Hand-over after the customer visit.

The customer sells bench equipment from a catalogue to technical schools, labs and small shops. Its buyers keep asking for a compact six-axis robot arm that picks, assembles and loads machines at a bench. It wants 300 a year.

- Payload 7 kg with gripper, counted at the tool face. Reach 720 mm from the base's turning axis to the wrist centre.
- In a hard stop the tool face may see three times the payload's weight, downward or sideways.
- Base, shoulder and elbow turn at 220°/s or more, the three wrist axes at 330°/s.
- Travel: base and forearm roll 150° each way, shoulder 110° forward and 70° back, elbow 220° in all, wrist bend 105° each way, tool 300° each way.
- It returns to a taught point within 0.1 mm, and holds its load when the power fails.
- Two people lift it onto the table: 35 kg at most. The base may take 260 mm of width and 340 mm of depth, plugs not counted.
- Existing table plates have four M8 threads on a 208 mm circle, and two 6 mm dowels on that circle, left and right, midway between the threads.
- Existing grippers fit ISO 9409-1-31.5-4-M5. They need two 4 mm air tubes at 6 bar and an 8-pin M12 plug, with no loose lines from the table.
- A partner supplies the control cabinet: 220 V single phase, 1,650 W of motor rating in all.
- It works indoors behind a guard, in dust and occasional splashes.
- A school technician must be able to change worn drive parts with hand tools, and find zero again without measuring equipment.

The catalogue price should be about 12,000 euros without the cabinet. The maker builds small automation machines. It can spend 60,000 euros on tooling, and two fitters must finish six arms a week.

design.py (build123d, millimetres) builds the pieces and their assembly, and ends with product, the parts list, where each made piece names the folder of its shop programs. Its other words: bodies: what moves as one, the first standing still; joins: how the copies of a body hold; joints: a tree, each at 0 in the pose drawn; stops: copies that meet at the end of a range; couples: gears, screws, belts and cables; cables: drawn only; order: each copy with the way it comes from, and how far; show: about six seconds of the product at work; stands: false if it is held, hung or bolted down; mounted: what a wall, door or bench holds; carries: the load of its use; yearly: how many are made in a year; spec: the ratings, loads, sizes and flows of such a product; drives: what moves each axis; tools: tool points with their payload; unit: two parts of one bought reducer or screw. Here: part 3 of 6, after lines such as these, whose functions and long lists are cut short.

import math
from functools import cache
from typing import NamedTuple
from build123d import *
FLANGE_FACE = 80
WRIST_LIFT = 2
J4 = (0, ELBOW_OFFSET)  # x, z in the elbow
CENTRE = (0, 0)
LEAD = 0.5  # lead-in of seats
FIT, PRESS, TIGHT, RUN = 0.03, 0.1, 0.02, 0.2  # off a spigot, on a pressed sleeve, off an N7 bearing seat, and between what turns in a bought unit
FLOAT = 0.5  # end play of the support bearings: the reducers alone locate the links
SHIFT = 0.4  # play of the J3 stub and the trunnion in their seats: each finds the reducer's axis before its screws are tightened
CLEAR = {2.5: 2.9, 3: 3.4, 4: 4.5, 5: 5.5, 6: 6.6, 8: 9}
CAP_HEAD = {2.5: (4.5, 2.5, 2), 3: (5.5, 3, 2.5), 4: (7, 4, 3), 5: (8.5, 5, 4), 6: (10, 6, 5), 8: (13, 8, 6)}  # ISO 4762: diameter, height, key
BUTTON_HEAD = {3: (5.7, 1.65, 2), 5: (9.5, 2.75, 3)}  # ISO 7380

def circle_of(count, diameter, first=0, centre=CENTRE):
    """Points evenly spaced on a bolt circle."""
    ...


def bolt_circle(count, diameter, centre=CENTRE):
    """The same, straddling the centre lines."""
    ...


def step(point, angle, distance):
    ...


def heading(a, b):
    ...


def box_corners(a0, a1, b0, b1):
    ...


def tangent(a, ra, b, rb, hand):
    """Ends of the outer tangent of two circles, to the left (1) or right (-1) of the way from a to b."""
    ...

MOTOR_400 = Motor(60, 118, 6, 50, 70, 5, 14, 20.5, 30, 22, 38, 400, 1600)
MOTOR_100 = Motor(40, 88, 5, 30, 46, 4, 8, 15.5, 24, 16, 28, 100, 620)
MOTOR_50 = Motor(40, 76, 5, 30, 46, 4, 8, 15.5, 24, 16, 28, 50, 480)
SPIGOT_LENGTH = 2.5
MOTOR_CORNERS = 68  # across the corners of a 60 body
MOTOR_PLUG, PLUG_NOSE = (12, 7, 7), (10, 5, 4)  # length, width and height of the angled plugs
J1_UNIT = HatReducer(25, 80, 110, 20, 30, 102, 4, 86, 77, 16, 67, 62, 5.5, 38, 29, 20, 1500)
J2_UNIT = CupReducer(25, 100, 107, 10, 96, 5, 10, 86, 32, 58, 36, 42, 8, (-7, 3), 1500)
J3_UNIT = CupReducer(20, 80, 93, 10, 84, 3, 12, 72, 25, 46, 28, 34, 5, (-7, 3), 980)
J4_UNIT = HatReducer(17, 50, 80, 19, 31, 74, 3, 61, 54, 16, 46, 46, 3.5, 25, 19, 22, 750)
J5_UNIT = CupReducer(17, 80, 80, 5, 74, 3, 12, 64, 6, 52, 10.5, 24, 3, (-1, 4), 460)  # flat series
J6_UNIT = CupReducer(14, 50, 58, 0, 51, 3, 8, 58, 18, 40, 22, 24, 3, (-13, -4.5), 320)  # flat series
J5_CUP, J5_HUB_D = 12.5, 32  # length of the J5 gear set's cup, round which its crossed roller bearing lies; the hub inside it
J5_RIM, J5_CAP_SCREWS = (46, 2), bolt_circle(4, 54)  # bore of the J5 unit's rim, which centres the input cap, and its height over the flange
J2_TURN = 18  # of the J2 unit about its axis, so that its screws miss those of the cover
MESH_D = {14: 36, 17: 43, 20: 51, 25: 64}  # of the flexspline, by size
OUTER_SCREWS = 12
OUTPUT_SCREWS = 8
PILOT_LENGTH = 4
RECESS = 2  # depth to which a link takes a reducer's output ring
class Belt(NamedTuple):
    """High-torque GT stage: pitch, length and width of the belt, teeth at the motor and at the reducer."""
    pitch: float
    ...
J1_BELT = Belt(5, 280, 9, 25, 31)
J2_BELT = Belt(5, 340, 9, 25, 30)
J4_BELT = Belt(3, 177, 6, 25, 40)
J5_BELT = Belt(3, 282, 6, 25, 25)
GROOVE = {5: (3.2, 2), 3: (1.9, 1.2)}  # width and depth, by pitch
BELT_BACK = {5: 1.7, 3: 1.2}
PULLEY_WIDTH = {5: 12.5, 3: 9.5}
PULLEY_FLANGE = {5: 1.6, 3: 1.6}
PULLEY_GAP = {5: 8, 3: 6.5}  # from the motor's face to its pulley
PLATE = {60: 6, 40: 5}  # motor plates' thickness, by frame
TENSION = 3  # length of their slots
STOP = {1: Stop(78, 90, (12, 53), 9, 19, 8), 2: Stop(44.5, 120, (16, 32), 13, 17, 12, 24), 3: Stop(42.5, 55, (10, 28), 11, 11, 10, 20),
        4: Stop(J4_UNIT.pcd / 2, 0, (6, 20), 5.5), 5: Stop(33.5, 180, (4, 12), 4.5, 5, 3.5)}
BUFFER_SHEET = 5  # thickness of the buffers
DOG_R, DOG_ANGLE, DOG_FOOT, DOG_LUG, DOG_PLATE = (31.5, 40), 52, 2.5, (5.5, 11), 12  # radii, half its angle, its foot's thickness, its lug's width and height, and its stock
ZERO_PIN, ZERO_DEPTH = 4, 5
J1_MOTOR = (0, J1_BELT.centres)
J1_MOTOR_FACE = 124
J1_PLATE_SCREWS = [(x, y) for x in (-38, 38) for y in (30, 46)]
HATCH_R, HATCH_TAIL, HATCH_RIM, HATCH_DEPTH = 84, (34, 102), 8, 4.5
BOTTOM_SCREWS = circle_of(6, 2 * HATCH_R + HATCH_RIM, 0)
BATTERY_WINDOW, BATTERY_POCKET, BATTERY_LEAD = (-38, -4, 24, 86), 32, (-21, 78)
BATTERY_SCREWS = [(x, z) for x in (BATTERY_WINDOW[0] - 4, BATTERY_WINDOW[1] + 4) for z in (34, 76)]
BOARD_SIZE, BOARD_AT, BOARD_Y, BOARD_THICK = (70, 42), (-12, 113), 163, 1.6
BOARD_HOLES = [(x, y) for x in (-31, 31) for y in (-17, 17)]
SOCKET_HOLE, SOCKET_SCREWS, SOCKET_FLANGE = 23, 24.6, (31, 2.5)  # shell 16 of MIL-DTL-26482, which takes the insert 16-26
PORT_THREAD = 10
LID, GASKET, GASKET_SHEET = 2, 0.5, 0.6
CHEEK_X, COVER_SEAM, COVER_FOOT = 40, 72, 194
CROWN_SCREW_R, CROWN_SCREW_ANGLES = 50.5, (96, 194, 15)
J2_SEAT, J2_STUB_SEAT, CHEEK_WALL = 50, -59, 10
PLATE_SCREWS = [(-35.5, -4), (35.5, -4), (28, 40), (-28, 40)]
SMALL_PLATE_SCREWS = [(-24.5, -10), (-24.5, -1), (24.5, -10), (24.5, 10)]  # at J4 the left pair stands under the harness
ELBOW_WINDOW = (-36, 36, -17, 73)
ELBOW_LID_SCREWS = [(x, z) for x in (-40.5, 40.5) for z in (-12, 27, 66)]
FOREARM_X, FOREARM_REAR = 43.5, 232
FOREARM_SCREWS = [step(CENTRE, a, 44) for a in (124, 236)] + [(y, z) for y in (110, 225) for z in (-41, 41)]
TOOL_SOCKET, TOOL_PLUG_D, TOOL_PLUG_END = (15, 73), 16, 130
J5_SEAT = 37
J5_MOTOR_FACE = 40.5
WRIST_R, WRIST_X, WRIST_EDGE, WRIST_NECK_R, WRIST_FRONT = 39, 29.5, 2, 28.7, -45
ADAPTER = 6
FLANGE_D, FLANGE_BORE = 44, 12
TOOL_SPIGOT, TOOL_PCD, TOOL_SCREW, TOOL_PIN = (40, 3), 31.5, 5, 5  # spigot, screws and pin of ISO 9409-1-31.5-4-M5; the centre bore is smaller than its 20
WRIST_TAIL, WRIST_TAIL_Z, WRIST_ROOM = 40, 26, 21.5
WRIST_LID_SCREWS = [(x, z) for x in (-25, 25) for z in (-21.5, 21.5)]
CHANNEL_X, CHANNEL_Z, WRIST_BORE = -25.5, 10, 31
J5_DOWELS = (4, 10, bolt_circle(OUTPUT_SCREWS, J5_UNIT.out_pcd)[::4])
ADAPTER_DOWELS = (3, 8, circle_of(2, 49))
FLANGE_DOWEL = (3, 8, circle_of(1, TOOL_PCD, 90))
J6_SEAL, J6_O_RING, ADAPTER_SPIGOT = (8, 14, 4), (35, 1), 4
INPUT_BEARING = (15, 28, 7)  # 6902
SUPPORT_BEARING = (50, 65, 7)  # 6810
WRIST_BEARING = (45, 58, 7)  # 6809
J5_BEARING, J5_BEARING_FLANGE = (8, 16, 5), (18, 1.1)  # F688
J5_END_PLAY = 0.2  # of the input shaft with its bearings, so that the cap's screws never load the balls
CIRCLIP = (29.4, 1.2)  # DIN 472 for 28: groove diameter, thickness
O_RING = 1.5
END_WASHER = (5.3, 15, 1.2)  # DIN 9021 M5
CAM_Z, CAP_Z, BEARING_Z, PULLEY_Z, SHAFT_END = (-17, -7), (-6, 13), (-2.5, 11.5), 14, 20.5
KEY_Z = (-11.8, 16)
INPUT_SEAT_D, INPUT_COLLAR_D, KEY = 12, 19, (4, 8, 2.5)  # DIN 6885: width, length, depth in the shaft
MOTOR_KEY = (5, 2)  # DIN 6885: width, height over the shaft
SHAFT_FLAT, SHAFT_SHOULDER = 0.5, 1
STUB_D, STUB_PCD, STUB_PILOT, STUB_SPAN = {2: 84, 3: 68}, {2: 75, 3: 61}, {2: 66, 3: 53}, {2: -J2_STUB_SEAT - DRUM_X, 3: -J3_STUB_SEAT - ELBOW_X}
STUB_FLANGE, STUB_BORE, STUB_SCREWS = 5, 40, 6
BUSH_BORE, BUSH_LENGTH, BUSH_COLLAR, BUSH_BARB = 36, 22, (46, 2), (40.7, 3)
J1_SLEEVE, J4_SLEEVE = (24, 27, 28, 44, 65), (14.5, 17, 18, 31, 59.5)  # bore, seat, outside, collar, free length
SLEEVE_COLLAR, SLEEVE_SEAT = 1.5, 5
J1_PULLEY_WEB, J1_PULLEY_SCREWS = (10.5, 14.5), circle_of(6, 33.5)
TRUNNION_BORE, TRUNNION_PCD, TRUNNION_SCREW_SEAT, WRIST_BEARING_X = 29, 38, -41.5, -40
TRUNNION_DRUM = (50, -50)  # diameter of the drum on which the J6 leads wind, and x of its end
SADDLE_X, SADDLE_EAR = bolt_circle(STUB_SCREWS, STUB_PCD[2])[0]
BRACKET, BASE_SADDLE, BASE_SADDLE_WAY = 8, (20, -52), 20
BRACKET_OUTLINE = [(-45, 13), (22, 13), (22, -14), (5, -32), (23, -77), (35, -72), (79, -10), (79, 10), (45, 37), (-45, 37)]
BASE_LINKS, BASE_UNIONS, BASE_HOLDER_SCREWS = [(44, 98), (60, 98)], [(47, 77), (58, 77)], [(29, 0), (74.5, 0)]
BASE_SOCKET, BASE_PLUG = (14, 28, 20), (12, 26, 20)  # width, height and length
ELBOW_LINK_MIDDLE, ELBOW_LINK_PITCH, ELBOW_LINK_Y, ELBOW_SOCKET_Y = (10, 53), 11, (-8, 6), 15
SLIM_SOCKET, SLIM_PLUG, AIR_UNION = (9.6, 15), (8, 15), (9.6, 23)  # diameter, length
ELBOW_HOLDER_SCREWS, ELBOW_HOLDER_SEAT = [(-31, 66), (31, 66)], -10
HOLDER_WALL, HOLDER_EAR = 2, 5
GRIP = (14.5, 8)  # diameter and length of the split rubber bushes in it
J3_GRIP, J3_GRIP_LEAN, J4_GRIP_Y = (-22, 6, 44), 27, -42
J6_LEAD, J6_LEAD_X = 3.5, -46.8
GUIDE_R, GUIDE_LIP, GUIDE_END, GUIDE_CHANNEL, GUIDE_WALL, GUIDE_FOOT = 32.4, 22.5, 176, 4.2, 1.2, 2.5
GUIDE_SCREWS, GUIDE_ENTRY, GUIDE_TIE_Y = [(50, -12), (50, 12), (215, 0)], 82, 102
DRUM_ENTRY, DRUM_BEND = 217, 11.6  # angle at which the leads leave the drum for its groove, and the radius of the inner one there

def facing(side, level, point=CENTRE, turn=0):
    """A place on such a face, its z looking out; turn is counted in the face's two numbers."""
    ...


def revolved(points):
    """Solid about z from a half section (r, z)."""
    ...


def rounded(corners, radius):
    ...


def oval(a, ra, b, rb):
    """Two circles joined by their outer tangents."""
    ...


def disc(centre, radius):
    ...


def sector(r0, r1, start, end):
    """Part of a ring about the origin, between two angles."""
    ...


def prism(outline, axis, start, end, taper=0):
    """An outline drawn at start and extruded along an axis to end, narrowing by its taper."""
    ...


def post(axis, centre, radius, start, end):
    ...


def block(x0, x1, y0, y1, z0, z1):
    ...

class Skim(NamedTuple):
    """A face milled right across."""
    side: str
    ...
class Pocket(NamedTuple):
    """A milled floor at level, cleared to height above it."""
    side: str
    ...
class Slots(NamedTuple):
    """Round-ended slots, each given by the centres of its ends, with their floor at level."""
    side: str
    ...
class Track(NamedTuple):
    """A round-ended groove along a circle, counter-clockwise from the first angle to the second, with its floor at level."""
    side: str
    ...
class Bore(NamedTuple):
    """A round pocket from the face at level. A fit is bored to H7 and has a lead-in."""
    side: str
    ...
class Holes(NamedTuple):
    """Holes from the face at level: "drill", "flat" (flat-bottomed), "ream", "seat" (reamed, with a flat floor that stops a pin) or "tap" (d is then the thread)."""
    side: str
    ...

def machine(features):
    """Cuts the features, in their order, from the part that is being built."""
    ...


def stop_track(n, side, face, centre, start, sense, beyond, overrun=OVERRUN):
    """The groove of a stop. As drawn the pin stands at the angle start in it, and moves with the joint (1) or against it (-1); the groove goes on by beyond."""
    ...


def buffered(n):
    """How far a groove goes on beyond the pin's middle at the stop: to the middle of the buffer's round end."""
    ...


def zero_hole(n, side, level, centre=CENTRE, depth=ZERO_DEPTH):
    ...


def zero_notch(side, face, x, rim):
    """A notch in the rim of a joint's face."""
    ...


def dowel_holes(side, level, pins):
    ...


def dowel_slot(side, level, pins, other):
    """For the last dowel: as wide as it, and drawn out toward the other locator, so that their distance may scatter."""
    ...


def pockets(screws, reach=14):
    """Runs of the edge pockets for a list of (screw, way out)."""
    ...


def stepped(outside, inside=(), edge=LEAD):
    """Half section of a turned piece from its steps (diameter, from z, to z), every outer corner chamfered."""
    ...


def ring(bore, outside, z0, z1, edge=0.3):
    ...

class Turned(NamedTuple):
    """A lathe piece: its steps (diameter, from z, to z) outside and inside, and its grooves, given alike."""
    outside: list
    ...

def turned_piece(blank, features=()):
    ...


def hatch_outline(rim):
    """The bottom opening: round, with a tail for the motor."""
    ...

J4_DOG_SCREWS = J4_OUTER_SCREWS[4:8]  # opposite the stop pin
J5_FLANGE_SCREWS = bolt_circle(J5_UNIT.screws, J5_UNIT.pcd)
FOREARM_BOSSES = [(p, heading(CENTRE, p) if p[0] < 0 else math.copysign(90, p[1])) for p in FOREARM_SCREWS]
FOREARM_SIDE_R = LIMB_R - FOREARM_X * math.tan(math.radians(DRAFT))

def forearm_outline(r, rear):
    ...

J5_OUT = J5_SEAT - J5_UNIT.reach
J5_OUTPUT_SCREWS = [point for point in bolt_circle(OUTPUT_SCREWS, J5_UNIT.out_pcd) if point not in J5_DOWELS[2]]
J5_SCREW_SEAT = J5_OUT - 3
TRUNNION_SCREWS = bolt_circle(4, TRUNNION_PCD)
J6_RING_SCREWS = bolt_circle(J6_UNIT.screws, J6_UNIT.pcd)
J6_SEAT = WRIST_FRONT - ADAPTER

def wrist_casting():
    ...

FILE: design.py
WRIST_CUTS = [
    Skim("-Y", WRIST_FRONT),
    Pocket("-Y", WRIST_FRONT + 19, box_corners(-20.4, 20.4, -20.4, 20.4), 4.5, 20),
    Holes("-Y", WRIST_FRONT, J6_RING_SCREWS, 3, 7, "tap"),
    dowel_holes("-Y", WRIST_FRONT, ADAPTER_DOWELS),
    Skim("+Y", WRIST_TAIL),
    Holes("+Y", WRIST_TAIL, WRIST_LID_SCREWS, 3, 6.5, "tap"),
    Bore("+X", WRIST_X, CENTRE, J5_UNIT.out_d, WRIST_X - J5_OUT, True),
    Holes("+X", J5_OUT, J5_OUTPUT_SCREWS, CLEAR[3], J5_OUT - WRIST_ROOM + 1),
    dowel_holes("+X", J5_OUT, J5_DOWELS),
    Bore("-X", -WRIST_X, CENTRE, WRIST_BORE, WRIST_X - WRIST_ROOM + 1),
    Bore("-X", -WRIST_X, CENTRE, WRIST_BEARING[0] + SHIFT, RECESS, True),
    stop_track(5, "-X", -WRIST_X, CENTRE, STOP[5].angle + WRIST_LIFT, -1, (STOP[5].pin[0] - STOP[5].width) / 2),
    zero_hole(5, "-X", -WRIST_X),
    Holes("-X", RECESS - WRIST_X, TRUNNION_SCREWS, 3, 7, "tap"),
    Holes("-X", WRIST_ROOM, J5_OUTPUT_SCREWS, 6, J5_SCREW_SEAT - WRIST_ROOM, "flat"),
]


def make_wrist():
    with BuildPart() as wrist:
        add(wrist_casting())
        machine(WRIST_CUTS)
    return wrist.part


# ================================================================ lids and gaskets
class Flat(NamedTuple):
    """A piece cut from sheet: its outline, the openings in it and its thickness."""
    outline: Sketch
    openings: list
    thickness: float


def sheet_piece(flat, features=()):
    with BuildPart() as piece:
        with BuildSketch():
            add(flat.outline)
            add(flat.openings, mode=Mode.SUBTRACT)
        extrude(amount=flat.thickness)
        machine(features)
    return piece.part


def screw_holes(points):
    return [disc(point, CLEAR[3] / 2) for point in points]


def lid_and_gasket(outline, window, screws, more=()):
    return Flat(outline, screw_holes([*screws, *more]), LID), Flat(outline, [window, *screw_holes(screws)], GASKET_SHEET)


def framed(window, side, end, radius):
    x0, x1, z0, z1 = window
    return rounded(box_corners(x0 - side, x1 + side, z0 - end, z1 + end), radius)


BATTERY = ((BATTERY_WINDOW[0] + BATTERY_WINDOW[1]) / 2, (BATTERY_WINDOW[2] + BATTERY_WINDOW[3]) / 2)
HOLDER_EARS = [(-10, 0), (10, 0)]
HOLDER_SCREWS = [(BATTERY[0] + x, BATTERY[1]) for x, _ in HOLDER_EARS]
WRIST_WINDOW = (-WRIST_ROOM, WRIST_ROOM, -WRIST_ROOM, WRIST_ROOM)
BOTTOM_LID, BOTTOM_GASKET = lid_and_gasket(hatch_outline(HATCH_RIM), hatch_outline(0), BOTTOM_SCREWS)
BATTERY_LID, BATTERY_GASKET = lid_and_gasket(framed(BATTERY_WINDOW, 8, 6, 4), framed(BATTERY_WINDOW, 0, 0, 5), BATTERY_SCREWS, HOLDER_SCREWS)
ELBOW_LID, ELBOW_GASKET = lid_and_gasket(framed(ELBOW_WINDOW, 8.5, 3, 7), framed(ELBOW_WINDOW, 0, 0, 6), ELBOW_LID_SCREWS)
WRIST_LID, WRIST_GASKET = lid_and_gasket(framed(WRIST_WINDOW, 7.5, 4, 3), framed(WRIST_WINDOW, 0, 0, 6), WRIST_LID_SCREWS)


def forearm_gasket_window():
    with BuildSketch() as window:
        add(forearm_outline(FOREARM_SIDE_R - 4.5, FOREARM_REAR - 4.5))
        for a, b in pockets(FOREARM_BOSSES, 8):
            add(oval(a, 4.5, b, 5.5), mode=Mode.SUBTRACT)
    return window.sketch


FOREARM_GASKET = Flat(forearm_outline(FOREARM_SIDE_R - 0.1, FOREARM_REAR - 0.1), [forearm_gasket_window(), *screw_holes(FOREARM_SCREWS)], GASKET_SHEET)


def make_bottom_lid():
    return sheet_piece(BOTTOM_LID)


def make_bottom_gasket():
    return sheet_piece(BOTTOM_GASKET)


def make_battery_lid():
    return sheet_piece(BATTERY_LID)


def make_battery_gasket():
    return sheet_piece(BATTERY_GASKET)


def make_elbow_lid():
    return sheet_piece(ELBOW_LID)


def make_elbow_gasket():
    return sheet_piece(ELBOW_GASKET)


def make_wrist_lid():
    return sheet_piece(WRIST_LID)


def make_wrist_gasket():
    return sheet_piece(WRIST_GASKET)


def make_forearm_gasket():
    return sheet_piece(FOREARM_GASKET)


def make_battery_board():
    with BuildPart() as board:
        with BuildSketch():
            Rectangle(*BOARD_SIZE)
            with Locations(BOARD_HOLES):
                Circle(1.6, mode=Mode.SUBTRACT)
        extrude(amount=BOARD_THICK)
    return board.part


# ================================================================ motor plates, slotted to tension the belts
def motor_plate(motor, right_half, radius, screws, screw):
    """The blank, and what is milled in it. The motor stands at the origin, and its belt runs along y."""
    outline = rounded(right_half + [(-u, v) for u, v in reversed(right_half)], radius)
    thickness = PLATE[motor.frame]
    cuts = [
        Bore("-Z", 0, CENTRE, motor.spigot, thickness + 0.5, True),
        Slots("-Z", thickness + 0.3, [((u, v - TENSION / 2), (u, v + TENSION / 2)) for u, v in screws], CLEAR[screw], thickness + 0.5),
        Holes("-Z", 0, bolt_circle(4, motor.pcd), motor.screw, thickness + 2, "tap"),
    ]
    return Flat(outline, [disc(CENTRE, motor.spigot / 2 - 1)], thickness), cuts

J1_PLATE = motor_plate(MOTOR_400, [(31, -30), (31, 12), (45, 17.5), (45, 47)], 6, [(x, J1_MOTOR[1] - y) for x, y in J1_PLATE_SCREWS], 4)
ARM_PLATE = motor_plate(MOTOR_400, [(31, -31), (41.5, -4), (34, 47), (10, 44)], 8, PLATE_SCREWS, 4)
SMALL_PLATE = motor_plate(MOTOR_100, [(20.5, -20.5), (28.5, -15.5), (28.5, 15.5), (20.5, 20.5)], 3, SMALL_PLATE_SCREWS, 3)


def make_base_motor_plate():
    return sheet_piece(*J1_PLATE)


def make_arm_motor_plate():
    return sheet_piece(*ARM_PLATE)


def make_wrist_motor_plate():
    return sheet_piece(*SMALL_PLATE)


# ================================================================ bracket, plug holders and cable guide
# The bracket holds the harness still ahead of its loop, so that the twist of J1 stays off the plugs
BRACKET_SCREWS = J1_PLATE_SCREWS[::2]
BRACKET_Z = J1_MOTOR_FACE - BRACKET
HARNESS_BRACKET = Flat(rounded(BRACKET_OUTLINE, 3), [], BRACKET)
BRACKET_TAPS = Holes("-Z", 0, [step(BASE_SADDLE, BASE_SADDLE_WAY + way, SADDLE_EAR) for way in (90, -90)], 4, BRACKET + 2, "tap")
BRACKET_HOLES = [Holes("-Z", 0, BRACKET_SCREWS, CLEAR[4], BRACKET + 0.5), BRACKET_TAPS, Holes("-Z", 0, BASE_HOLDER_SCREWS, 3, BRACKET + 1.5, "tap")]
# Places in the elbow's holder: the leads of the J6 encoder, the J5 and J6 motors, the J5 encoder and the tool, and the two air tubes
ELBOW_LINKS = circle_of(6, 2 * ELBOW_LINK_PITCH, 0, ELBOW_LINK_MIDDLE) + [ELBOW_LINK_MIDDLE]
ELBOW_POWER, ELBOW_SIGNAL, ELBOW_AIR = ELBOW_LINKS[1:3], ELBOW_LINKS[:1] + ELBOW_LINKS[3:5], ELBOW_LINKS[5:]
GRIP_AT = {3: Pos(J3_GRIP) * Rot(0, J3_GRIP_LEAN, 0), 4: facing("-Y", J4_GRIP_Y, J4)}
# Round seats come out of the powder small, and are reamed
BASE_HOLDER_SEATS = Holes("+Y", BRACKET / 2, BASE_UNIONS, AIR_UNION[0] - PRESS, BRACKET + 1, "ream")
ELBOW_HOLDER_SEATS = Holes("+Y", ELBOW_LINK_Y[1], ELBOW_LINKS, SLIM_SOCKET[0] - PRESS, ELBOW_LINK_Y[1] - ELBOW_HOLDER_SEAT + 1, "ream")
GUIDE_FLOOR = -FOREARM_X - GUIDE_WALL
GUIDE_TOP = GUIDE_FLOOR - GUIDE_CHANNEL - GUIDE_WALL


def make_harness_bracket():
    return sheet_piece(HARNESS_BRACKET, BRACKET_HOLES)


def make_base_plug_holder():
    """It hangs under the bracket, over the bottom hatch."""
    (left, _), (right, _) = BASE_LINKS
    side, foot = BASE_SOCKET[0] / 2 + HOLDER_WALL, BASE_UNIONS[0][1] - AIR_UNION[0] / 2 - HOLDER_WALL
    with BuildPart() as holder:
        with BuildSketch(Plane.XZ):
            add(rounded(box_corners(left - side, right + side, foot, BRACKET_Z - 1), HOLDER_WALL))
        extrude(amount=BRACKET / 2, both=True)
        add(prism(oval(BASE_HOLDER_SCREWS[0], BRACKET / 2, BASE_HOLDER_SCREWS[1], BRACKET / 2), "Z", BRACKET_Z - HOLDER_EAR, BRACKET_Z))
        with BuildSketch(Plane.XZ):
            with Locations(BASE_LINKS):
                Rectangle(BASE_SOCKET[0] + 2 * RUN, BASE_SOCKET[1] + 2 * RUN)
        extrude(amount=BRACKET, both=True, mode=Mode.SUBTRACT)
        machine([Holes("+Z", BRACKET_Z, BASE_HOLDER_SCREWS, CLEAR[3], HOLDER_EAR, "flat"), BASE_HOLDER_SEATS])
    return holder.part


def make_elbow_plug_holder():
    """A block for the sockets, two ears, and a ring for each grip. It goes in through the elbow's lid with all plugged."""
    (front, back), (x, z), r = ELBOW_LINK_Y, ELBOW_LINK_MIDDLE, GRIP[0] / 2 + HOLDER_WALL
    around, ears = SLIM_SOCKET[0] / 2 + HOLDER_WALL, (ELBOW_HOLDER_SEAT, ELBOW_HOLDER_SEAT + HOLDER_EAR)
    with BuildPart() as holder:
        add(prism(rounded(circle_of(6, 2 * (ELBOW_LINK_PITCH + around / math.cos(math.radians(30))), 0, ELBOW_LINK_MIDDLE), around), "Y", front, back))
        add([prism(oval(ELBOW_LINK_MIDDLE, ELBOW_LINK_PITCH, point, 4), "Y", *ears) for point in ELBOW_HOLDER_SCREWS])
        # The arm in front of the J3 grip, and the bridge to the J4 grip
        add(block(J3_GRIP[0] - 3, x, ears[0], J3_GRIP[1] - GRIP[0] / 2, J3_GRIP[2] - 3, z + 7))
        add(block(-r - 2 * HOLDER_WALL, -r + 1, J4_GRIP_Y - GRIP[1] / 2, ears[1], J4[1] - 4, J4[1] + 8))
        for at in GRIP_AT.values():
            add(at * post("Z", CENTRE, r, -GRIP[1] / 2, GRIP[1] / 2))
            add(at * post("Z", CENTRE, GRIP[0] / 2, -GRIP[1], GRIP[1] / 2 + 1), mode=Mode.SUBTRACT)
        machine([ELBOW_HOLDER_SEATS])
        add([post("Y", point, CLEAR[3] / 2, *ears) for point in ELBOW_HOLDER_SCREWS], mode=Mode.SUBTRACT)
    return holder.part


def make_cable_guide():
    """A channel that is open inward. It lies round the trunnion's drum, and keeps the rolling J6 leads off the castings."""
    track = lambda r: oval(CENTRE, r, (GUIDE_END, 0), r)
    first, second, last = GUIDE_SCREWS
    tie = (GUIDE_TIE_Y - TIE[0] / 2 - LEAD, GUIDE_TIE_Y + TIE[0] / 2 + LEAD)
    with BuildPart() as guide:
        add(prism(track(GUIDE_R + GUIDE_WALL), "X", -FOREARM_X, GUIDE_TOP))
        add(prism(track(GUIDE_LIP), "X", -FOREARM_X, GUIDE_TOP), mode=Mode.SUBTRACT)
        add(post("X", CENTRE, TRUNNION_DRUM[0] / 2 + LEAD, -FOREARM_X, GUIDE_TOP), mode=Mode.SUBTRACT)
        # The bar and the tab for its screws
        add(prism(rounded(box_corners(first[0] - 4, first[0] + 4, -GUIDE_R, GUIDE_R), 0), "X", -FOREARM_X, GUIDE_FLOOR))
        add(prism(oval((GUIDE_END + GUIDE_R, 0), 6, last, 4), "X", -FOREARM_X, -FOREARM_X - GUIDE_FOOT))
        add(prism(track(GUIDE_R), "X", GUIDE_FLOOR, GUIDE_FLOOR - GUIDE_CHANNEL), mode=Mode.SUBTRACT)
        add(prism(oval(first, 4, second, 4), "X", -FOREARM_X, -FOREARM_X - GUIDE_FOOT))
        add([post("X", point, CLEAR[3] / 2, -FOREARM_X, GUIDE_TOP) for point in GUIDE_SCREWS], mode=Mode.SUBTRACT)
        # The leads come in through the floor, and a tie straps them to the wall
        add(block(GUIDE_FLOOR - 1, -FOREARM_X, GUIDE_ENTRY, tie[1], -GUIDE_R, 0), mode=Mode.SUBTRACT)
        add(block(GUIDE_TOP, J6_LEAD_X - J6_LEAD / 2, *tie, -GUIDE_R - GUIDE_WALL, 0), mode=Mode.SUBTRACT)
    return guide.part


# ================================================================ pin, buffers and dog of the stops
# The J1 pin is tough, not hard: a crash at full speed bends it by 11 mm, and it is then changed
J1_STOP_PIN = Turned([(STOP[1].pin[0] + FIT, 0, STOP[1].pin[1])], edge=0.8)


def stop_buffer(n):
    """It covers a ledge of its groove, whose centre is the origin, and is hollowed for the pin. Turned over, it serves the other end."""
    stop = STOP[n]
    pin = -stop.turn(buffered(n))
    with BuildSketch() as outline:
        add(sector(stop.r - stop.width / 2, stop.r + stop.width / 2, pin + stop.turn(stop.pin[0] / 4), 0))
        add(disc((stop.r, 0), stop.width / 2))
        add(disc(step(CENTRE, pin, stop.r), (stop.pin[0] + TIGHT) / 2), mode=Mode.SUBTRACT)
    return Flat(outline.sketch, [], BUFFER_SHEET)


# The dog's lug stands on +x, between two screws
DOG = Flat(sector(*DOG_R, -DOG_ANGLE, DOG_ANGLE), [], DOG_PLATE)
DOG_CUTS = [
    Skim("+Z", DOG_LUG[1]),
    *[Pocket("+Z", DOG_FOOT, box_corners(DOG_R[0] / 2, DOG_R[1] + 9, *sorted((way * DOG_LUG[0] / 2, way * DOG_R[1]))), 5.5, DOG_LUG[1]) for way in (1, -1)],
]
DOG_HOLES = [Holes("+Z", DOG_FOOT, [(-x, -y) for x, y in J4_DOG_SCREWS], CLEAR[3], DOG_FOOT + 0.5)]


def make_j1_stop_pin():
    return turned_piece(J1_STOP_PIN)


def make_j2_buffer():
    return sheet_piece(stop_buffer(2))


def make_j3_buffer():
    return sheet_piece(stop_buffer(3))


def make_j4_stop_dog():
    return sheet_piece(DOG, DOG_CUTS + DOG_HOLES)


# ================================================================ pulleys
class Pulley(NamedTuple):
    """It has one flange, on z = 0; the two pulleys of a stage have theirs on opposite sides."""
    belt: Belt
    teeth: int
    inside: list
    hub: list = []
    keyway: tuple = ()  # width, and depth from the axis
    set_screws: tuple = ()  # the sides on which they stand
    holes: list = []
    nose: list = []

    @property
    def blank(self):
        tip, flange = self.belt.tip_d(self.teeth), PULLEY_FLANGE[self.belt.pitch]
        return Turned([*self.hub, (round(tip + self.belt.pitch), 0, flange), (tip, flange, PULLEY_WIDTH[self.belt.pitch]), *self.nose], self.inside, edge=0.3)

    @property
    def set_screw_z(self):
        return (PULLEY_FLANGE[self.belt.pitch] + PULLEY_WIDTH[self.belt.pitch]) / 2

    @property
    def set_screw_holes(self):
        tip = self.belt.tip_d(self.teeth) / 2
        return [Holes(side, tip, [(0, self.set_screw_z)], 3, tip - self.inside[0][0] / 2 + 1.5, "tap") for side in self.set_screws]


def pulley_piece(pulley):
    pitch, tip = pulley.belt.pitch, pulley.belt.tip_d(pulley.teeth) / 2
    width, depth = GROOVE[pitch]
    with BuildPart() as piece:
        add(pulley.blank.solid())
        with BuildSketch(Plane.XY.offset(PULLEY_FLANGE[pitch])):
            with PolarLocations(tip, pulley.teeth, 180 / pulley.teeth):
                SlotOverall(2 * depth, width)
        extrude(amount=PULLEY_WIDTH[pitch], mode=Mode.SUBTRACT)
        if pulley.keyway:
            add(block(0, pulley.keyway[1], -pulley.keyway[0] / 2, pulley.keyway[0] / 2, -5, 15), mode=Mode.SUBTRACT)
        machine(pulley.holes + pulley.set_screw_holes)
    return piece.part


HUB_Z, WASHER_Z = BEARING_Z[1] - PULLEY_Z, SHAFT_END + 0.5 - PULLEY_Z
KEYWAY = (KEY[0], INPUT_SEAT_D / 2 + 1.8)
MOTOR_PULLEY = Pulley(J2_BELT, J2_BELT.driver, [(MOTOR_400.shaft, 0, PULLEY_WIDTH[5])], keyway=(MOTOR_KEY[0], MOTOR_400.shaft / 2 + 2.3), set_screws=("+X",))
INPUT_PULLEY = Pulley(J2_BELT, J2_BELT.driven, [(INPUT_SEAT_D, HUB_Z, WASHER_Z), (END_WASHER[1] + 3, WASHER_Z, PULLEY_WIDTH[5])], [(INPUT_COLLAR_D, HUB_Z, 0)], KEYWAY)
J1_PULLEY = Pulley(J1_BELT, J1_BELT.driven, [(J1_UNIT.shaft_d, 0, J1_PULLEY_WEB[0]), (J1_UNIT.bore, *J1_PULLEY_WEB)], nose=[(J1_UNIT.shaft_d + 4, PULLEY_WIDTH[5], J1_PULLEY_WEB[1])],
                   holes=[Holes("+Z", J1_PULLEY_WEB[1], J1_PULLEY_SCREWS, CLEAR[2.5], J1_PULLEY_WEB[1] - J1_PULLEY_WEB[0] + 0.5)])
SMALL_PULLEY = Pulley(J5_BELT, J5_BELT.driver, [(MOTOR_100.shaft, 0, PULLEY_WIDTH[3])], set_screws=("+X",))
J4_PULLEY = Pulley(J4_BELT, J4_BELT.driven, [(J4_UNIT.shaft_d, 0, PULLEY_WIDTH[3])], set_screws=("+X", "+Y"))


def make_motor_pulley():
    return pulley_piece(MOTOR_PULLEY)


def make_input_pulley():
    return pulley_piece(INPUT_PULLEY)


def make_j1_pulley():
    return pulley_piece(J1_PULLEY)


def make_small_pulley():
    return pulley_piece(SMALL_PULLEY)


def make_j4_pulley():
    return pulley_piece(J4_PULLEY)


# ================================================================ input shafts and their caps
SHAFT_START = CAM_Z[0] + 0.5
KEY_FLOOR = INPUT_SEAT_D / 2 - KEY[2]
INPUT_SHAFT = Turned([(INPUT_SEAT_D - FIT, SHAFT_START, CAM_Z[1]), (INPUT_COLLAR_D, CAM_Z[1], BEARING_Z[0]),
                      (INPUT_BEARING[0] + 0.01, BEARING_Z[0], BEARING_Z[1] - 0.5), (INPUT_SEAT_D - FIT, BEARING_Z[1] - 0.5, SHAFT_END)], edge=0.3)
SHAFT_TAPS = [Holes("-Z", SHAFT_START, [CENTRE], 5, 10, "tap"), Holes("+Z", SHAFT_END, [CENTRE], 5, 10, "tap")]
KEYSEATS = [Slots("+X", KEY_FLOOR, [((0, z - (KEY[1] - KEY[0]) / 2), (0, z + (KEY[1] - KEY[0]) / 2)) for z in KEY_Z], KEY[0], KEY[2])]
O_RING_Z = -3
J2_CAP_SEAT = 6  # under the heads of its screws


def make_input_shaft():
    return turned_piece(INPUT_SHAFT, SHAFT_TAPS + KEYSEATS)


def cap_o_ring(unit):
    """Bore of the O-ring, and the floor of its groove."""
    return MESH_D[unit.size] - 2


def input_cap(unit):
    """It closes the reducer with an O-ring, shares its screws, and holds two bearings under a DIN 472 circlip.

    The J2 unit fills the top of its cheek, so that cap comes flush with the seam, sinks its screws, and takes three screws of the cover.
    """
    spigot, seat, screws = MESH_D[unit.size] + 2 * RUN, INPUT_BEARING[1], bolt_circle(unit.screws, unit.pcd)
    rim, sunk = (COVER_SEAM - J2_SEAT - unit.flange, J2_CAP_SEAT) if unit == J2_UNIT else (unit.screw, unit.screw)
    blank = Turned([(spigot - FIT, CAP_Z[0], 0), (unit.flange_d, 0, rim), (seat + 9, rim, CAP_Z[1])],
                   [(seat, CAP_Z[0], BEARING_Z[1]), (seat - 4, BEARING_Z[1], CAP_Z[1])],
                   [(cap_o_ring(unit), O_RING_Z - 1, O_RING_Z + 1), (CIRCLIP[0], BEARING_Z[0] - CIRCLIP[1] - 0.1, BEARING_Z[0])])
    cuts = [Holes("+Z", sunk, screws, CLEAR[unit.screw], sunk + 0.5)]
    if unit == J2_UNIT:
        cuts += [Slots("+Z", sunk, pockets([(point, heading(CENTRE, point)) for point in screws], 8), 2 * unit.screw, rim - sunk + LEAD),
                 Holes("+Z", rim, [step(CENTRE, angle - J2_TURN, CROWN_SCREW_R) for angle in CROWN_SCREW_ANGLES], 3, 8, "tap")]
    return blank, cuts


def make_j2_input_cap():
    return turned_piece(*input_cap(J2_UNIT))


def make_j3_input_cap():
    return turned_piece(*input_cap(J3_UNIT))


# At J5 both flanged bearings are pressed onto the shaft, their flanges toward the cam. One then slips into the output hub, the other into a cap that is screwed to the unit's rim
J5_CAP_Z, J5_RIM_Z = J5_UNIT.cam[1] + 0.5, J5_UNIT.flange + J5_RIM[1]
J5_BEARING_SEAT = [(J5_BEARING_FLANGE[0] + 0.4, 0, J5_BEARING_FLANGE[1]), (J5_BEARING[1], J5_BEARING_FLANGE[1], J5_BEARING[2])]
J5_CAP = Turned([(J5_RIM[0] - FIT, J5_END_PLAY, J5_RIM_Z - J5_CAP_Z), (J5_UNIT.body_d, J5_RIM_Z - J5_CAP_Z, J5_BEARING[2])],
                [(d, z0 + J5_END_PLAY, min(z1 + J5_END_PLAY, J5_BEARING[2])) for d, z0, z1 in J5_BEARING_SEAT], edge=0.3)
J5_CAP_HOLES = [Holes("+Z", J5_BEARING[2], J5_CAP_SCREWS, CLEAR[3], J5_CAP_Z + J5_BEARING[2] - J5_RIM_Z + 0.5)]


def make_j5_input_cap():
    return turned_piece(J5_CAP, J5_CAP_HOLES)


# ================================================================ stubs, trunnion and cable sleeves
STUB_END = {n: -span - SUPPORT_BEARING[2] for n, span in STUB_SPAN.items()}
# The bush snaps into the stub: its barb springs out behind the bore
BUSH = Turned([(BUSH_BARB[0], 0, BUSH_LENGTH), (BUSH_COLLAR[0], BUSH_LENGTH, BUSH_LENGTH + BUSH_COLLAR[1])],
              [(BUSH_BORE, 0, BUSH_LENGTH + BUSH_COLLAR[1])], [(STUB_BORE - 0.1, BUSH_BARB[1], BUSH_LENGTH)], 0.6)
# The trunnion's flange is the drum of the J6 leads. A snug groove leads them from its rim, between two screws, into the bore
TRUNNION_X = RECESS - WRIST_X
TRUNNION_FLANGE, TRUNNION_END = TRUNNION_X - WRIST_BEARING_X + FLOAT, TRUNNION_X - TRUNNION_DRUM[1]
TRUNNION = Turned([(WRIST_BEARING[0] - FIT, 0, TRUNNION_FLANGE), (TRUNNION_DRUM[0], TRUNNION_FLANGE, TRUNNION_END)], [(TRUNNION_BORE, 0, TRUNNION_END)])
DRUM_HORN = step(CENTRE, DRUM_ENTRY, (TRUNNION_DRUM[0] + J6_LEAD) / 2 - DRUM_BEND)  # y, z round which they bend
DRUM_GROOVE = J6_LEAD_X - TRUNNION_DRUM[1] + J6_LEAD / 2 + RUN
TRUNNION_CUTS = [
    Track("+Z", TRUNNION_END - DRUM_GROOVE, (DRUM_HORN[0], -DRUM_HORN[1]), DRUM_BEND + J6_LEAD / 2, (10, 360 - DRUM_ENTRY), 2 * J6_LEAD + RUN, DRUM_GROOVE + LEAD),
    Holes("+Z", TRUNNION_END, TRUNNION_SCREWS, 6, TRUNNION_SCREW_SEAT - TRUNNION_DRUM[1], "flat"),
    Holes("+Z", TRUNNION_END, TRUNNION_SCREWS, CLEAR[3], TRUNNION_END + 0.5),
]


def stub(n):
    """The blank of the J2 or J3 stub, and its holes. The longer one is counterbored, so that one bush serves both."""
    end, shoulder, collar = STUB_END[n], FLOAT - STUB_SPAN[n], STUB_END[n] + BUSH_LENGTH
    barb, pilot = end + BUSH_BARB[1] + 0.2, STUB_PILOT[n] - FIT
    middle = [(SUPPORT_BEARING[0] + 4, shoulder, shoulder + 3.5), (pilot, shoulder + 3.5, 0)] if n == 2 else [(pilot, shoulder, 0)]
    blank = Turned([(SUPPORT_BEARING[0] - FIT, end, shoulder), *middle, (STUB_D[n], 0, STUB_FLANGE)],
                   [(STUB_BORE + 2, end, barb), (STUB_BORE, barb, collar)] + [(BUSH_COLLAR[0] + 1, collar, STUB_FLANGE)] * (n == 2))
    return blank, [Holes("+Z", STUB_FLANGE, bolt_circle(STUB_SCREWS, STUB_PCD[n]), CLEAR[4], STUB_FLANGE + 0.5)]


def sleeve(bore, seat, outside, collar, length):
    """It keeps the cables off the fast hollow shaft. It is pressed into the link, and its collar is shut in by the reducer."""
    under = 0.2 - SLEEVE_COLLAR
    return Turned([(outside, -length, under), (collar, under, 0), (seat + PRESS, 0, SLEEVE_SEAT)], [(bore, -length, SLEEVE_SEAT)], edge=0.3)


def make_stub():
    return turned_piece(*stub(2))


def make_j3_stub():
    return turned_piece(*stub(3))


def make_cable_bush():
    return turned_piece(BUSH)


def make_trunnion():
    return turned_piece(TRUNNION, TRUNNION_CUTS)


def make_j1_sleeve():
    return turned_piece(sleeve(*J1_SLEEVE))


def make_j4_sleeve():
    return turned_piece(sleeve(*J4_SLEEVE))


# ================================================================ J6 adapter and tool flange
J6_OUT = J6_SEAT - J6_UNIT.reach
FLANGE_THICK = FLANGE_FACE + J6_OUT
FLANGE_SINK = 3.2
J6_OUTPUT_SCREWS = bolt_circle(OUTPUT_SCREWS, J6_UNIT.out_pcd)
# The adapter closes the reducer with an O-ring on its spigot and a seal on the motor's shaft
J6_SEAL_Z, J6_O_RING_Z = SPIGOT_LENGTH + 0.5 + J6_SEAL[2], ADAPTER + ADAPTER_SPIGOT / 2
J6_ADAPTER = Turned([(J6_UNIT.body_d, 0, ADAPTER), (MESH_D[J6_UNIT.size] + 2 * RUN - FIT, ADAPTER, ADAPTER + ADAPTER_SPIGOT)],
                    [(MOTOR_50.spigot, 0, J6_SEAL_Z - J6_SEAL[2]), (J6_SEAL[1], J6_SEAL_Z - J6_SEAL[2], J6_SEAL_Z), (J6_SEAL[0] + 3, J6_SEAL_Z, ADAPTER + ADAPTER_SPIGOT)],
                    [(J6_O_RING[0] - 0.2, J6_O_RING_Z - 0.65, J6_O_RING_Z + 0.65)])
ADAPTER_HOLES = [
    Holes("-Z", 0, J6_RING_SCREWS, CLEAR[3], ADAPTER + 0.5),
    Holes("-Z", 0, bolt_circle(4, MOTOR_50.pcd), MOTOR_50.screw, ADAPTER + 1.5, "tap"),
    Holes("-Z", 0, ADAPTER_DOWELS[2][:1], ADAPTER_DOWELS[0], ADAPTER + 0.5, "ream"),
    dowel_slot("-Z", 0, ADAPTER_DOWELS, CENTRE),
]
TOOL_FLANGE = Turned([(FLANGE_D, -1.5, FLANGE_THICK - TOOL_SPIGOT[1]), (TOOL_SPIGOT[0], FLANGE_THICK - TOOL_SPIGOT[1], FLANGE_THICK)],
                     [(J6_UNIT.out_d, -1.5, 0), (FLANGE_BORE, 0, FLANGE_THICK)])
FLANGE_HOLES = [
    Holes("+Z", FLANGE_THICK, J6_OUTPUT_SCREWS, 6, FLANGE_SINK, "flat"),
    Holes("+Z", FLANGE_THICK, J6_OUTPUT_SCREWS, CLEAR[3], FLANGE_THICK + 0.5),
    Holes("+Z", FLANGE_THICK, bolt_circle(4, TOOL_PCD), TOOL_SCREW, FLANGE_THICK + 2, "tap"),
    Holes("+Z", FLANGE_THICK, [step(CENTRE, 270, TOOL_PCD / 2)], TOOL_PIN, FLANGE_THICK + 1, "ream"),
    dowel_slot("-Z", 0, FLANGE_DOWEL, CENTRE),
    Slots("-Z", ZERO_PIN - 1.5, [((FLANGE_D / 2 - 1.5, 0), (FLANGE_D / 2 + 6, 0))], ZERO_PIN, ZERO_PIN + LEAD),  # the zero notch, in line with that of the J6 housing
]


def make_j6_adapter():
    return turned_piece(J6_ADAPTER, ADAPTER_HOLES)


def make_tool_flange():
    return turned_piece(TOOL_FLANGE, FLANGE_HOLES)


# ================================================================ bought motors
def motor_section(motor):
    """The square frame, relieved at its corners for the screws."""
    with BuildSketch() as section:
        Rectangle(motor.frame, motor.frame)
        Circle(MOTOR_CORNERS / 2, mode=Mode.INTERSECT)
        for corner in bolt_circle(4, motor.pcd):
            r = CAP_HEAD[motor.screw][0] / 2 + 0.7
            add(oval(corner, r, (1.5 * corner[0], 1.5 * corner[1]), 2.5 * r), mode=Mode.SUBTRACT)
    return section.sketch


def motor_stations(motor):
    """Where stator, brake and encoder end."""
    return motor.brake + motor.encoder - motor.length, motor.encoder - motor.length, -motor.length


def motor_journal(motor):
    """Diameter of the shaft where it leaves the motor, and its end: the shoulder for the pulley."""
    return (motor.shaft - FIT, J6_SEAL_Z + 3) if motor == MOTOR_50 else (motor.shaft + 2 * SHAFT_SHOULDER, PULLEY_GAP[5 if motor.frame == 60 else 3])


def motor_sockets(motor):
    """Mouths of the power socket and the encoder socket, each with x along its plug. The J6 motor has them on its back, behind the wrist's lid."""
    if motor == MOTOR_50:
        return [facing("-Z", -motor.length, (way * 4.5, -3), 90) for way in (-1, 1)]
    return [facing("+Y", motor.frame / 2, (way * motor.frame / 5, motor.encoder / 2 - motor.length), 90) for way in (-1, 1)]


def plug_nose(way, more=0):
    """One corner is cut off, on the right for power (1) and on the left for the encoder (-1), so that neither plug fits the other's socket."""
    x, y = PLUG_NOSE[0] / 2 + more, PLUG_NOSE[1] / 2 + more
    corners = [(-x, -way * y), (x, -way * y), (x, way * (y - 2)), (x - 2, way * y), (-x, way * y)]
    return prism(rounded(corners[::way], 0), "Z", 0, -PLUG_NOSE[2])


def motor_plug(way):
    length, width, height = MOTOR_PLUG
    with BuildPart() as piece:
        Box(length, width, height, align=(Align.CENTER, Align.CENTER, Align.MIN))
        chamfer(piece.edges().group_by(Axis.Z)[-1], 0.5)
        add(plug_nose(way, TIGHT))
    return piece.part


@cache
def motor_stator(motor):
    end = motor_stations(motor)[0]
    with BuildPart() as stator:
        with BuildSketch():
            RectangleRounded(motor.frame, motor.frame, motor.frame / 8)
            with Locations(bolt_circle(4, motor.pcd)):
                Circle(CLEAR[motor.screw] / 2, mode=Mode.SUBTRACT)
        extrude(amount=-motor.flange)
        add(prism(motor_section(motor), "Z", -motor.flange, end))
        add(revolved(stepped([(motor.spigot - FIT, 0, SPIGOT_LENGTH)], edge=0.3)))
        add(post("Z", CENTRE, (motor.shaft + RUN) / 2, end, SPIGOT_LENGTH), mode=Mode.SUBTRACT)
        add(post("Z", CENTRE, (motor_journal(motor)[0] + RUN) / 2, -10, SPIGOT_LENGTH), mode=Mode.SUBTRACT)
        add(post("Z", CENTRE, motor.frame / 4 + RUN, end + 6, -10), mode=Mode.SUBTRACT)
    return stator.part


@cache
def motor_brake(motor):
    start, end, _ = motor_stations(motor)
    with BuildPart() as brake:
        add(prism(motor_section(motor), "Z", start, end))
        chamfer(brake.edges().group_by(Axis.Z)[-1], 0.5)
        add(post("Z", CENTRE, (motor.shaft + RUN) / 2, start, end), mode=Mode.SUBTRACT)
    return brake.part


@cache
def motor_encoder(motor):
    _, start, end = motor_stations(motor)
    with BuildPart() as encoder:
        add(revolved(stepped([(motor.encoder_d, end, start)], edge=1)))
        for way, mouth in zip((1, -1), motor_sockets(motor)):
            if motor != MOTOR_50:
                add(mouth * block(-MOTOR_PLUG[0] / 2, MOTOR_PLUG[0] / 2, -MOTOR_PLUG[1] / 2, MOTOR_PLUG[1] / 2, -motor.frame / 2, 0))
            add(mouth * plug_nose(way), mode=Mode.SUBTRACT)
        add(post("Z", CENTRE, (motor.shaft + RUN) / 2, start, end + 5), mode=Mode.SUBTRACT)
    return encoder.part


def shaft_flat(d, z0, z1):
    return block(d / 2 - SHAFT_FLAT, d, -d, d, z0, z1)


J6_SHAFT_TAP = Holes("+Z", MOTOR_50.shaft_length, [CENTRE], 3, 8, "flat")


@cache
def motor_rotor(motor):
    """The larger shafts come with their key, the smaller with a flat."""
    core, d = (motor_stations(motor)[0] + 6 + RUN / 2, -10 - RUN / 2), motor.shaft - FIT
    journal, shoulder = motor_journal(motor)
    with BuildPart() as rotor:
        add(revolved(stepped([(d, 6 - motor.length, core[0]), (motor.frame / 2, *core), (d, core[1], motor.shaft_length)])))
        add(post("Z", CENTRE, journal / 2, core[1], shoulder))
        if motor.shaft > 10:
            key = oval((0, PULLEY_GAP[5] + 2.5), (MOTOR_KEY[0] - FIT) / 2, (0, motor.shaft_length - 3), (MOTOR_KEY[0] - FIT) / 2)
            add(prism(key, "X", 0, motor.shaft / 2 + MOTOR_KEY[1]))
        else:
            add(shaft_flat(motor.shaft, shoulder, motor.shaft_length), mode=Mode.SUBTRACT)
        machine([J6_SHAFT_TAP] if motor == MOTOR_50 else [])
    return rotor.part


def hub_top(unit):
    return 2 * unit.out_screw + 2 - unit.reach


def output_taps(unit):
    return Holes("-Z", -unit.reach, J5_OUTPUT_SCREWS if unit == J5_UNIT else bolt_circle(OUTPUT_SCREWS, unit.out_pcd), unit.out_screw, 2 * unit.out_screw + 2, "flat")


def cup_housing(unit):
    """Ring gear and outer race of the crossed roller bearing."""
    mesh, bore, race = MESH_D[unit.size] + 2 * RUN, unit.out_d + RUN, (1 - unit.body, hub_top(unit) - 2)
    shelf = hub_top(unit) - 1 - math.copysign(RUN / 2, mesh - bore)
    outside = [(unit.body_d - FIT, -unit.body, 0)] + [(unit.flange_d, 0, unit.flange)] * bool(unit.flange)
    inside = [(bore, -unit.body, race[0]), (bore + 4, *race), (bore, race[1], shelf), (mesh, shelf, unit.flange)]
    holes = Holes("+Z", unit.flange, bolt_circle(unit.screws, unit.pcd), CLEAR[unit.screw], (unit.flange or unit.body) + 0.1, "flat")
    with BuildPart() as housing:
        add(Turned(outside, inside, edge=0.3).solid())
        # Only the J6 housing has no flange, and it has a zero notch
        machine([holes, zero_notch("-Z", -unit.body, 0, unit.body_d / 2)] if unit.flange == 0 else [holes._replace(depth=unit.flange)])
    return housing.part


def cup_flexspline(unit):
    """The cup with its output ring."""
    mesh, top, race = MESH_D[unit.size], hub_top(unit), (1 - unit.body + RUN / 2, hub_top(unit) - 2 - RUN / 2)
    outside = [(unit.out_d - FIT, -unit.reach, race[0]), (unit.out_d + 4, *race), (unit.out_d - FIT, race[1], top - 1), (mesh, top - 1, unit.cam[1])]
    hub = [(END_WASHER[1] + 1 if unit.size > 17 else FLANGE_BORE, -unit.reach, top)]
    pins = [dowel_holes("-Z", -unit.reach, (*FLANGE_DOWEL[:2], circle_of(1, TOOL_PCD)))] * (unit == J6_UNIT)
    with BuildPart() as cup:
        add(Turned(outside, [*hub, (mesh - 2, top, unit.cam[1])], edge=0.3).solid())
        machine([output_taps(unit), *pins])
    return cup.part


J5_RACE = (1 - J5_UNIT.body, J5_UNIT.cam[0] - 1)
J5_RIM_TAPS = Holes("+Z", J5_RIM_Z, J5_CAP_SCREWS, 3, 7, "flat")


def nested_housing(unit):
    """Ring gear and outer race of J5."""
    mesh, bore, shelf = MESH_D[unit.size] + 2 * RUN, unit.out_d + RUN, unit.cam[0]
    outside = [(unit.body_d - FIT, -unit.body, 0), (unit.flange_d, 0, unit.flange), (unit.body_d, unit.flange, J5_RIM_Z)]
    inside = [(bore, -unit.body, J5_RACE[0]), (bore + 4, *J5_RACE), (bore, J5_RACE[1], shelf), (mesh, shelf, J5_CAP_Z), (J5_RIM[0], J5_CAP_Z, J5_RIM_Z)]
    return turned_piece(Turned(outside, inside, edge=0.3), [Holes("+Z", unit.flange, J5_FLANGE_SCREWS, CLEAR[unit.screw], unit.flange, "flat"), J5_RIM_TAPS])


def nested_flexspline(unit):
    """The J5 cup, clamped at its floor by the hub, in an output ring that reaches round it."""
    mesh, top, floor, race = MESH_D[unit.size], hub_top(unit), unit.cam[1] - J5_CUP, (J5_RACE[0] + RUN / 2, J5_RACE[1] - RUN / 2)
    end = unit.cam[0] - RUN
    with BuildPart() as cup:
        add(revolved(stepped([(unit.out_d - FIT, -unit.reach, race[0]), (unit.out_d + 4, *race), (unit.out_d - FIT, race[1], end)], edge=0.3)))
        add(post("Z", CENTRE, mesh / 2 + 1, floor, end), mode=Mode.SUBTRACT)
        add([ring(mesh - 2, mesh, floor, unit.cam[1], 0), post("Z", CENTRE, J5_HUB_D / 2, floor, top)])
        add([post("Z", CENTRE, d / 2, top - z0, top - z1) for d, z0, z1 in J5_BEARING_SEAT], mode=Mode.SUBTRACT)
        add(post("Z", CENTRE, FLANGE_BORE / 2, floor, top), mode=Mode.SUBTRACT)
        machine([output_taps(unit), dowel_holes("-Z", -unit.reach, J5_DOWELS)._replace(kind="flat")])
    return cup.part

def cup_generator(unit):
    """The cam in its thin bearing: keyed to a shaft, on its own shaft at J5, or with a D-bore for the J6 motor."""
    d = MOTOR_100.shaft - FIT
    with BuildPart() as cam:
        add(revolved(stepped([(MESH_D[unit.size] - 2 - RUN, *unit.cam)])))
        if unit == J5_UNIT:
            end = J5_MOTOR_FACE - J5_SEAT + MOTOR_100.shaft_length
            hub, outer = hub_top(unit), J5_CAP_Z + J5_BEARING[2]
            add(revolved(stepped([(J5_BEARING[0], hub - J5_BEARING[2], hub), (J5_BEARING[0] + 2, hub, J5_CAP_Z), (J5_BEARING[0], J5_CAP_Z, outer), (d, outer, end)], edge=0.3)))
            add(shaft_flat(MOTOR_100.shaft, outer + 0.3, end), mode=Mode.SUBTRACT)
        elif unit == J6_UNIT:
            with BuildPart(mode=Mode.SUBTRACT):
                add(post("Z", CENTRE, MOTOR_50.shaft / 2, ADAPTER - MOTOR_50.shaft_length, unit.cam[1]))
                add(shaft_flat(MOTOR_50.shaft + FIT, *unit.cam), mode=Mode.SUBTRACT)
                add(post("Z", CENTRE, CLEAR[3] / 2, *unit.cam))
        else:
            add(post("Z", CENTRE, INPUT_SEAT_D / 2, *unit.cam), mode=Mode.SUBTRACT)
            add(block(0, KEYWAY[1], -KEYWAY[0] / 2, KEYWAY[0] / 2, *unit.cam), mode=Mode.SUBTRACT)
    return cam.part


def ring_taps(unit):
    return Holes("-Z", 0, circle_of(unit.ring_screws, unit.ring_pcd), unit.screw, 3 * unit.screw, "flat")


def hat_ring_gear(unit):
    low, top = unit.height - unit.outer + 3, unit.height - 6 - RUN
    outside = [(unit.pilot_d - FIT, -PILOT_LENGTH, 0), (unit.ring_d, 0, low), (unit.ring_d + 4, low, low + 6), (unit.ring_d, low + 6, top)]
    inside = [(unit.shaft_d + RUN, -PILOT_LENGTH, 3), (MESH_D[unit.size] + 2 * RUN, 3, top)]
    return turned_piece(Turned(outside, inside, edge=0.3), [ring_taps(unit)])


def hat_flexspline(unit):
    """The hat with the outer race and the output cover."""
    start, brim, top, mesh = unit.height - unit.outer, unit.height - 6, unit.height + unit.boss, MESH_D[unit.size]
    race, bore = (start + 3 - RUN / 2, start + 9 + RUN / 2), unit.ring_d + RUN
    outside = [(unit.outer_d, start, unit.height), (unit.boss_d - FIT, unit.height, top)]
    inside = [(bore, start, race[0]), (bore + 4, *race), (bore, race[1], brim), (unit.shaft_d + RUN, brim, top)]
    with BuildPart() as hat:
        add(Turned(outside, inside, edge=0.3).solid())
        add(ring(mesh - 2, mesh, 4, brim, 0))
        machine([Holes("+Z", unit.height, bolt_circle(OUTER_SCREWS, unit.pcd), CLEAR[unit.screw], unit.outer, "flat")])
    return hat.part


J1_SHAFT_TAPS = Holes("-Z", -J1_UNIT.tail, J1_PULLEY_SCREWS, 2.5, 8, "flat")


def hat_generator(unit):
    """The hollow input shaft with its cam: tapped at its end at J1, with two flats at J4."""
    d, top = unit.shaft_d - FIT, unit.height + unit.boss - 1
    with BuildPart() as shaft:
        add(Turned([(d, -unit.tail, 3 + RUN), (MESH_D[unit.size] - 2 - RUN, 3 + RUN, 14), (d, 14, top)], [(unit.bore, -unit.tail, top)], edge=0.3).solid())
        if unit == J1_UNIT:
            machine([J1_SHAFT_TAPS])
        else:
            with PolarLocations(0, 2, angular_range=180):
                add(shaft_flat(unit.shaft_d, -unit.tail, PULLEY_WIDTH[3] - unit.tail), mode=Mode.SUBTRACT)
    return shaft.part


# ================================================================ bought belts, bearings, seals and fasteners
def toothed_belt(belt):
    """It runs from the motor at the origin along y; its teeth are drawn on the free spans."""
    ends = [(CENTRE, belt.tip_d(belt.driver) / 2), ((0, belt.centres), belt.tip_d(belt.driven) / 2)]
    (a, ra), (b, rb), back = *ends, BELT_BACK[belt.pitch]
    with BuildPart() as piece:
        with BuildSketch(Plane.XY.offset(-belt.width / 2)):
            add(oval(a, ra + back, b, rb + back))
            add(oval(a, ra, b, rb), mode=Mode.SUBTRACT)
            spans = [tangent(a, ra, b, rb, hand) for hand in (1, -1)]
            with Locations([step(span[0], heading(*span), k * belt.pitch) for span in spans for k in range(3, int(belt.centres / belt.pitch) - 2)]):
                Circle(GROOVE[belt.pitch][0] / 2 - 0.1)
        extrude(amount=belt.width)
    return piece.part


@cache
def inner_ring(bearing):
    bore, outside, width = bearing
    return ring(bore, bore + (outside - bore) * 0.32, 0, width)


@cache
def outer_ring(bearing):
    bore, outside, width = bearing
    return ring(bore + (outside - bore) * 0.35, outside, 0, width)


@cache
def flanged_ring():
    bore, outside, width = J5_BEARING
    d, thick = J5_BEARING_FLANGE
    return Turned([(d, 0, thick), (outside, thick, width)], [(bore + (outside - bore) * 0.35, 0, width)], edge=0.2).solid()


def lip_seal(shaft, outside, width):
    """Thin-section shaft seal, its back on z = 0."""
    r, wall = shaft / 2, (outside - shaft) / 8
    return revolved([(r + wall, 0), (outside / 2, 0), (outside / 2, LEAD - width), (outside / 2 - 0.3, -width), (outside / 2 - wall, -width), (outside / 2 - wall, -wall),
                     (r + 1.8 * wall, -wall), (r + 1.2 * wall, 0.5 - width), (r + 0.3, 0.5 - width), (r - 0.3, 1.5 - width)])


def o_ring(bore, cord=O_RING):
    with BuildPart() as seal:
        Torus((bore + cord) / 2, cord / 2)
    return seal.part


def end_cap():
    """It keeps the grease in the J6 unit."""
    return revolved(stepped([(FLANGE_BORE + 0.9, 0, 3)], edge=0.4))


def circlip():
    with BuildPart() as clip:
        with BuildSketch():
            Circle(CIRCLIP[0] / 2)
            with Locations((0.6, 0)):
                Circle(CIRCLIP[0] / 2 - 2.3, mode=Mode.SUBTRACT)
            with Locations((CIRCLIP[0] / 2, 0)):
                Rectangle(8, 5, mode=Mode.SUBTRACT)
        extrude(amount=-CIRCLIP[1])
    return clip.part


def parallel_key():
    with BuildPart() as key:
        with BuildSketch(Plane.YZ):
            SlotOverall(KEY[1], KEY[0], rotation=90)
        extrude(amount=KEY[0])
    return key.part


def hexagon(across_flats, z0, z1):
    with BuildPart() as piece:
        with BuildSketch(Plane.XY.offset(z0)):
            RegularPolygon(across_flats / 2, 6, major_radius=False)
        extrude(amount=z1 - z0)
    return piece.part


@cache
def screw(standard, d, length):
    tip = [(0, -length), (0.38 * d, -length), (d / 2, 0.12 * d - length), (d / 2, 0)]
    if standard == "ISO4762":
        head, height, key = CAP_HEAD[d]
        top, socket = [(head / 2, 0), (head / 2, 0.9 * height), (head / 2 - 0.1 * height, height)], 0.55 * height
    elif standard == "ISO7380":
        head, height, key = BUTTON_HEAD[d]
        top, socket = [(head / 2, 0), (head / 2, 0.15 * height), (0.455 * head, 0.4 * height), (0.6 * key, height)], 0.6 * height
    else:
        height, key, top, socket = 0, d / 2, [], 0.52 * d
    with BuildPart() as piece:
        add(revolved(tip + top + [(0, height)]))
        add(hexagon(key, height - socket, height), mode=Mode.SUBTRACT)
    return piece.part


@cache
def washer(bore, outside, thickness):
    return ring(bore, outside, 0, thickness, 0)


def dowel(d, length):
    return revolved(stepped([(d, 0, length)], edge=d / 10))


def stop_pin(stop):
    return dowel(stop.pin[0] + TIGHT, stop.pin[1])


def zero_plug():
    """It is squeezed into the hole of a zero pin."""
    return revolved(stepped([(ZERO_PIN + 0.7, -4, 0), (ZERO_PIN + 2, 0, 1)], edge=0.3))


# ================================================================ bought sockets, plugs and battery
SOCKET_NOSE, SOCKET_BACK, COUPLING = (25, 14), 14, (30, 16)
TOOL_NOSE, TOOL_COLLAR, PORT_BACK, OUTLET_BACK, PORT_FRONT = (12, 12), 3, 11, 4, 12
CELL, HOLDER = (26.2, 50), (30, 57, 20.5)  # IEC size C
CELL_Z, LUG, LOCK_WASHER = 16.5, 0.8, (4.3, 8, 0.5)
TERMINAL, TERMINAL_EAR = (11, 18, 17), (4, 2)  # width, length and height of a block; its ear's radius and thickness
TUBE_SOCKET, TIE = 10, (3.6, 1)  # depth of a push-in fitting; width and thickness of a cable tie


def panel_socket():
    side, thick = SOCKET_FLANGE
    with BuildPart() as socket:
        with BuildSketch():
            RectangleRounded(side, side, 3)
            with Locations(bolt_circle(4, SOCKET_SCREWS * math.sqrt(2))):
                Circle(1.6, mode=Mode.SUBTRACT)
        extrude(amount=thick)
        add(revolved(stepped([(SOCKET_HOLE - 0.3, -SOCKET_BACK, thick), (SOCKET_NOSE[0], thick, thick + SOCKET_NOSE[1])])))
    return socket.part


def plug(d, length, nose, coupling=None):
    """A plug whose coupling screws onto a socket's nose."""
    with BuildPart() as piece:
        add(post("Z", CENTRE, d / 2, 0, length))
        fillet(piece.edges().group_by(Axis.Z)[-1], d / 12)
        if coupling:
            add(revolved(stepped([(coupling[0], 0, coupling[1])], edge=1)))
        add(post("Z", CENTRE, nose[0] / 2, 0, nose[1] + 0.5), mode=Mode.SUBTRACT)
    return piece.part


def tool_socket():
    with BuildPart() as socket:
        add(revolved(stepped([(PORT_THREAD, -OUTLET_BACK, 0), (TOOL_PLUG_D, 0, TOOL_COLLAR), (TOOL_NOSE[0], TOOL_COLLAR, TOOL_COLLAR + TOOL_NOSE[1])], edge=0.3)))
    return socket.part
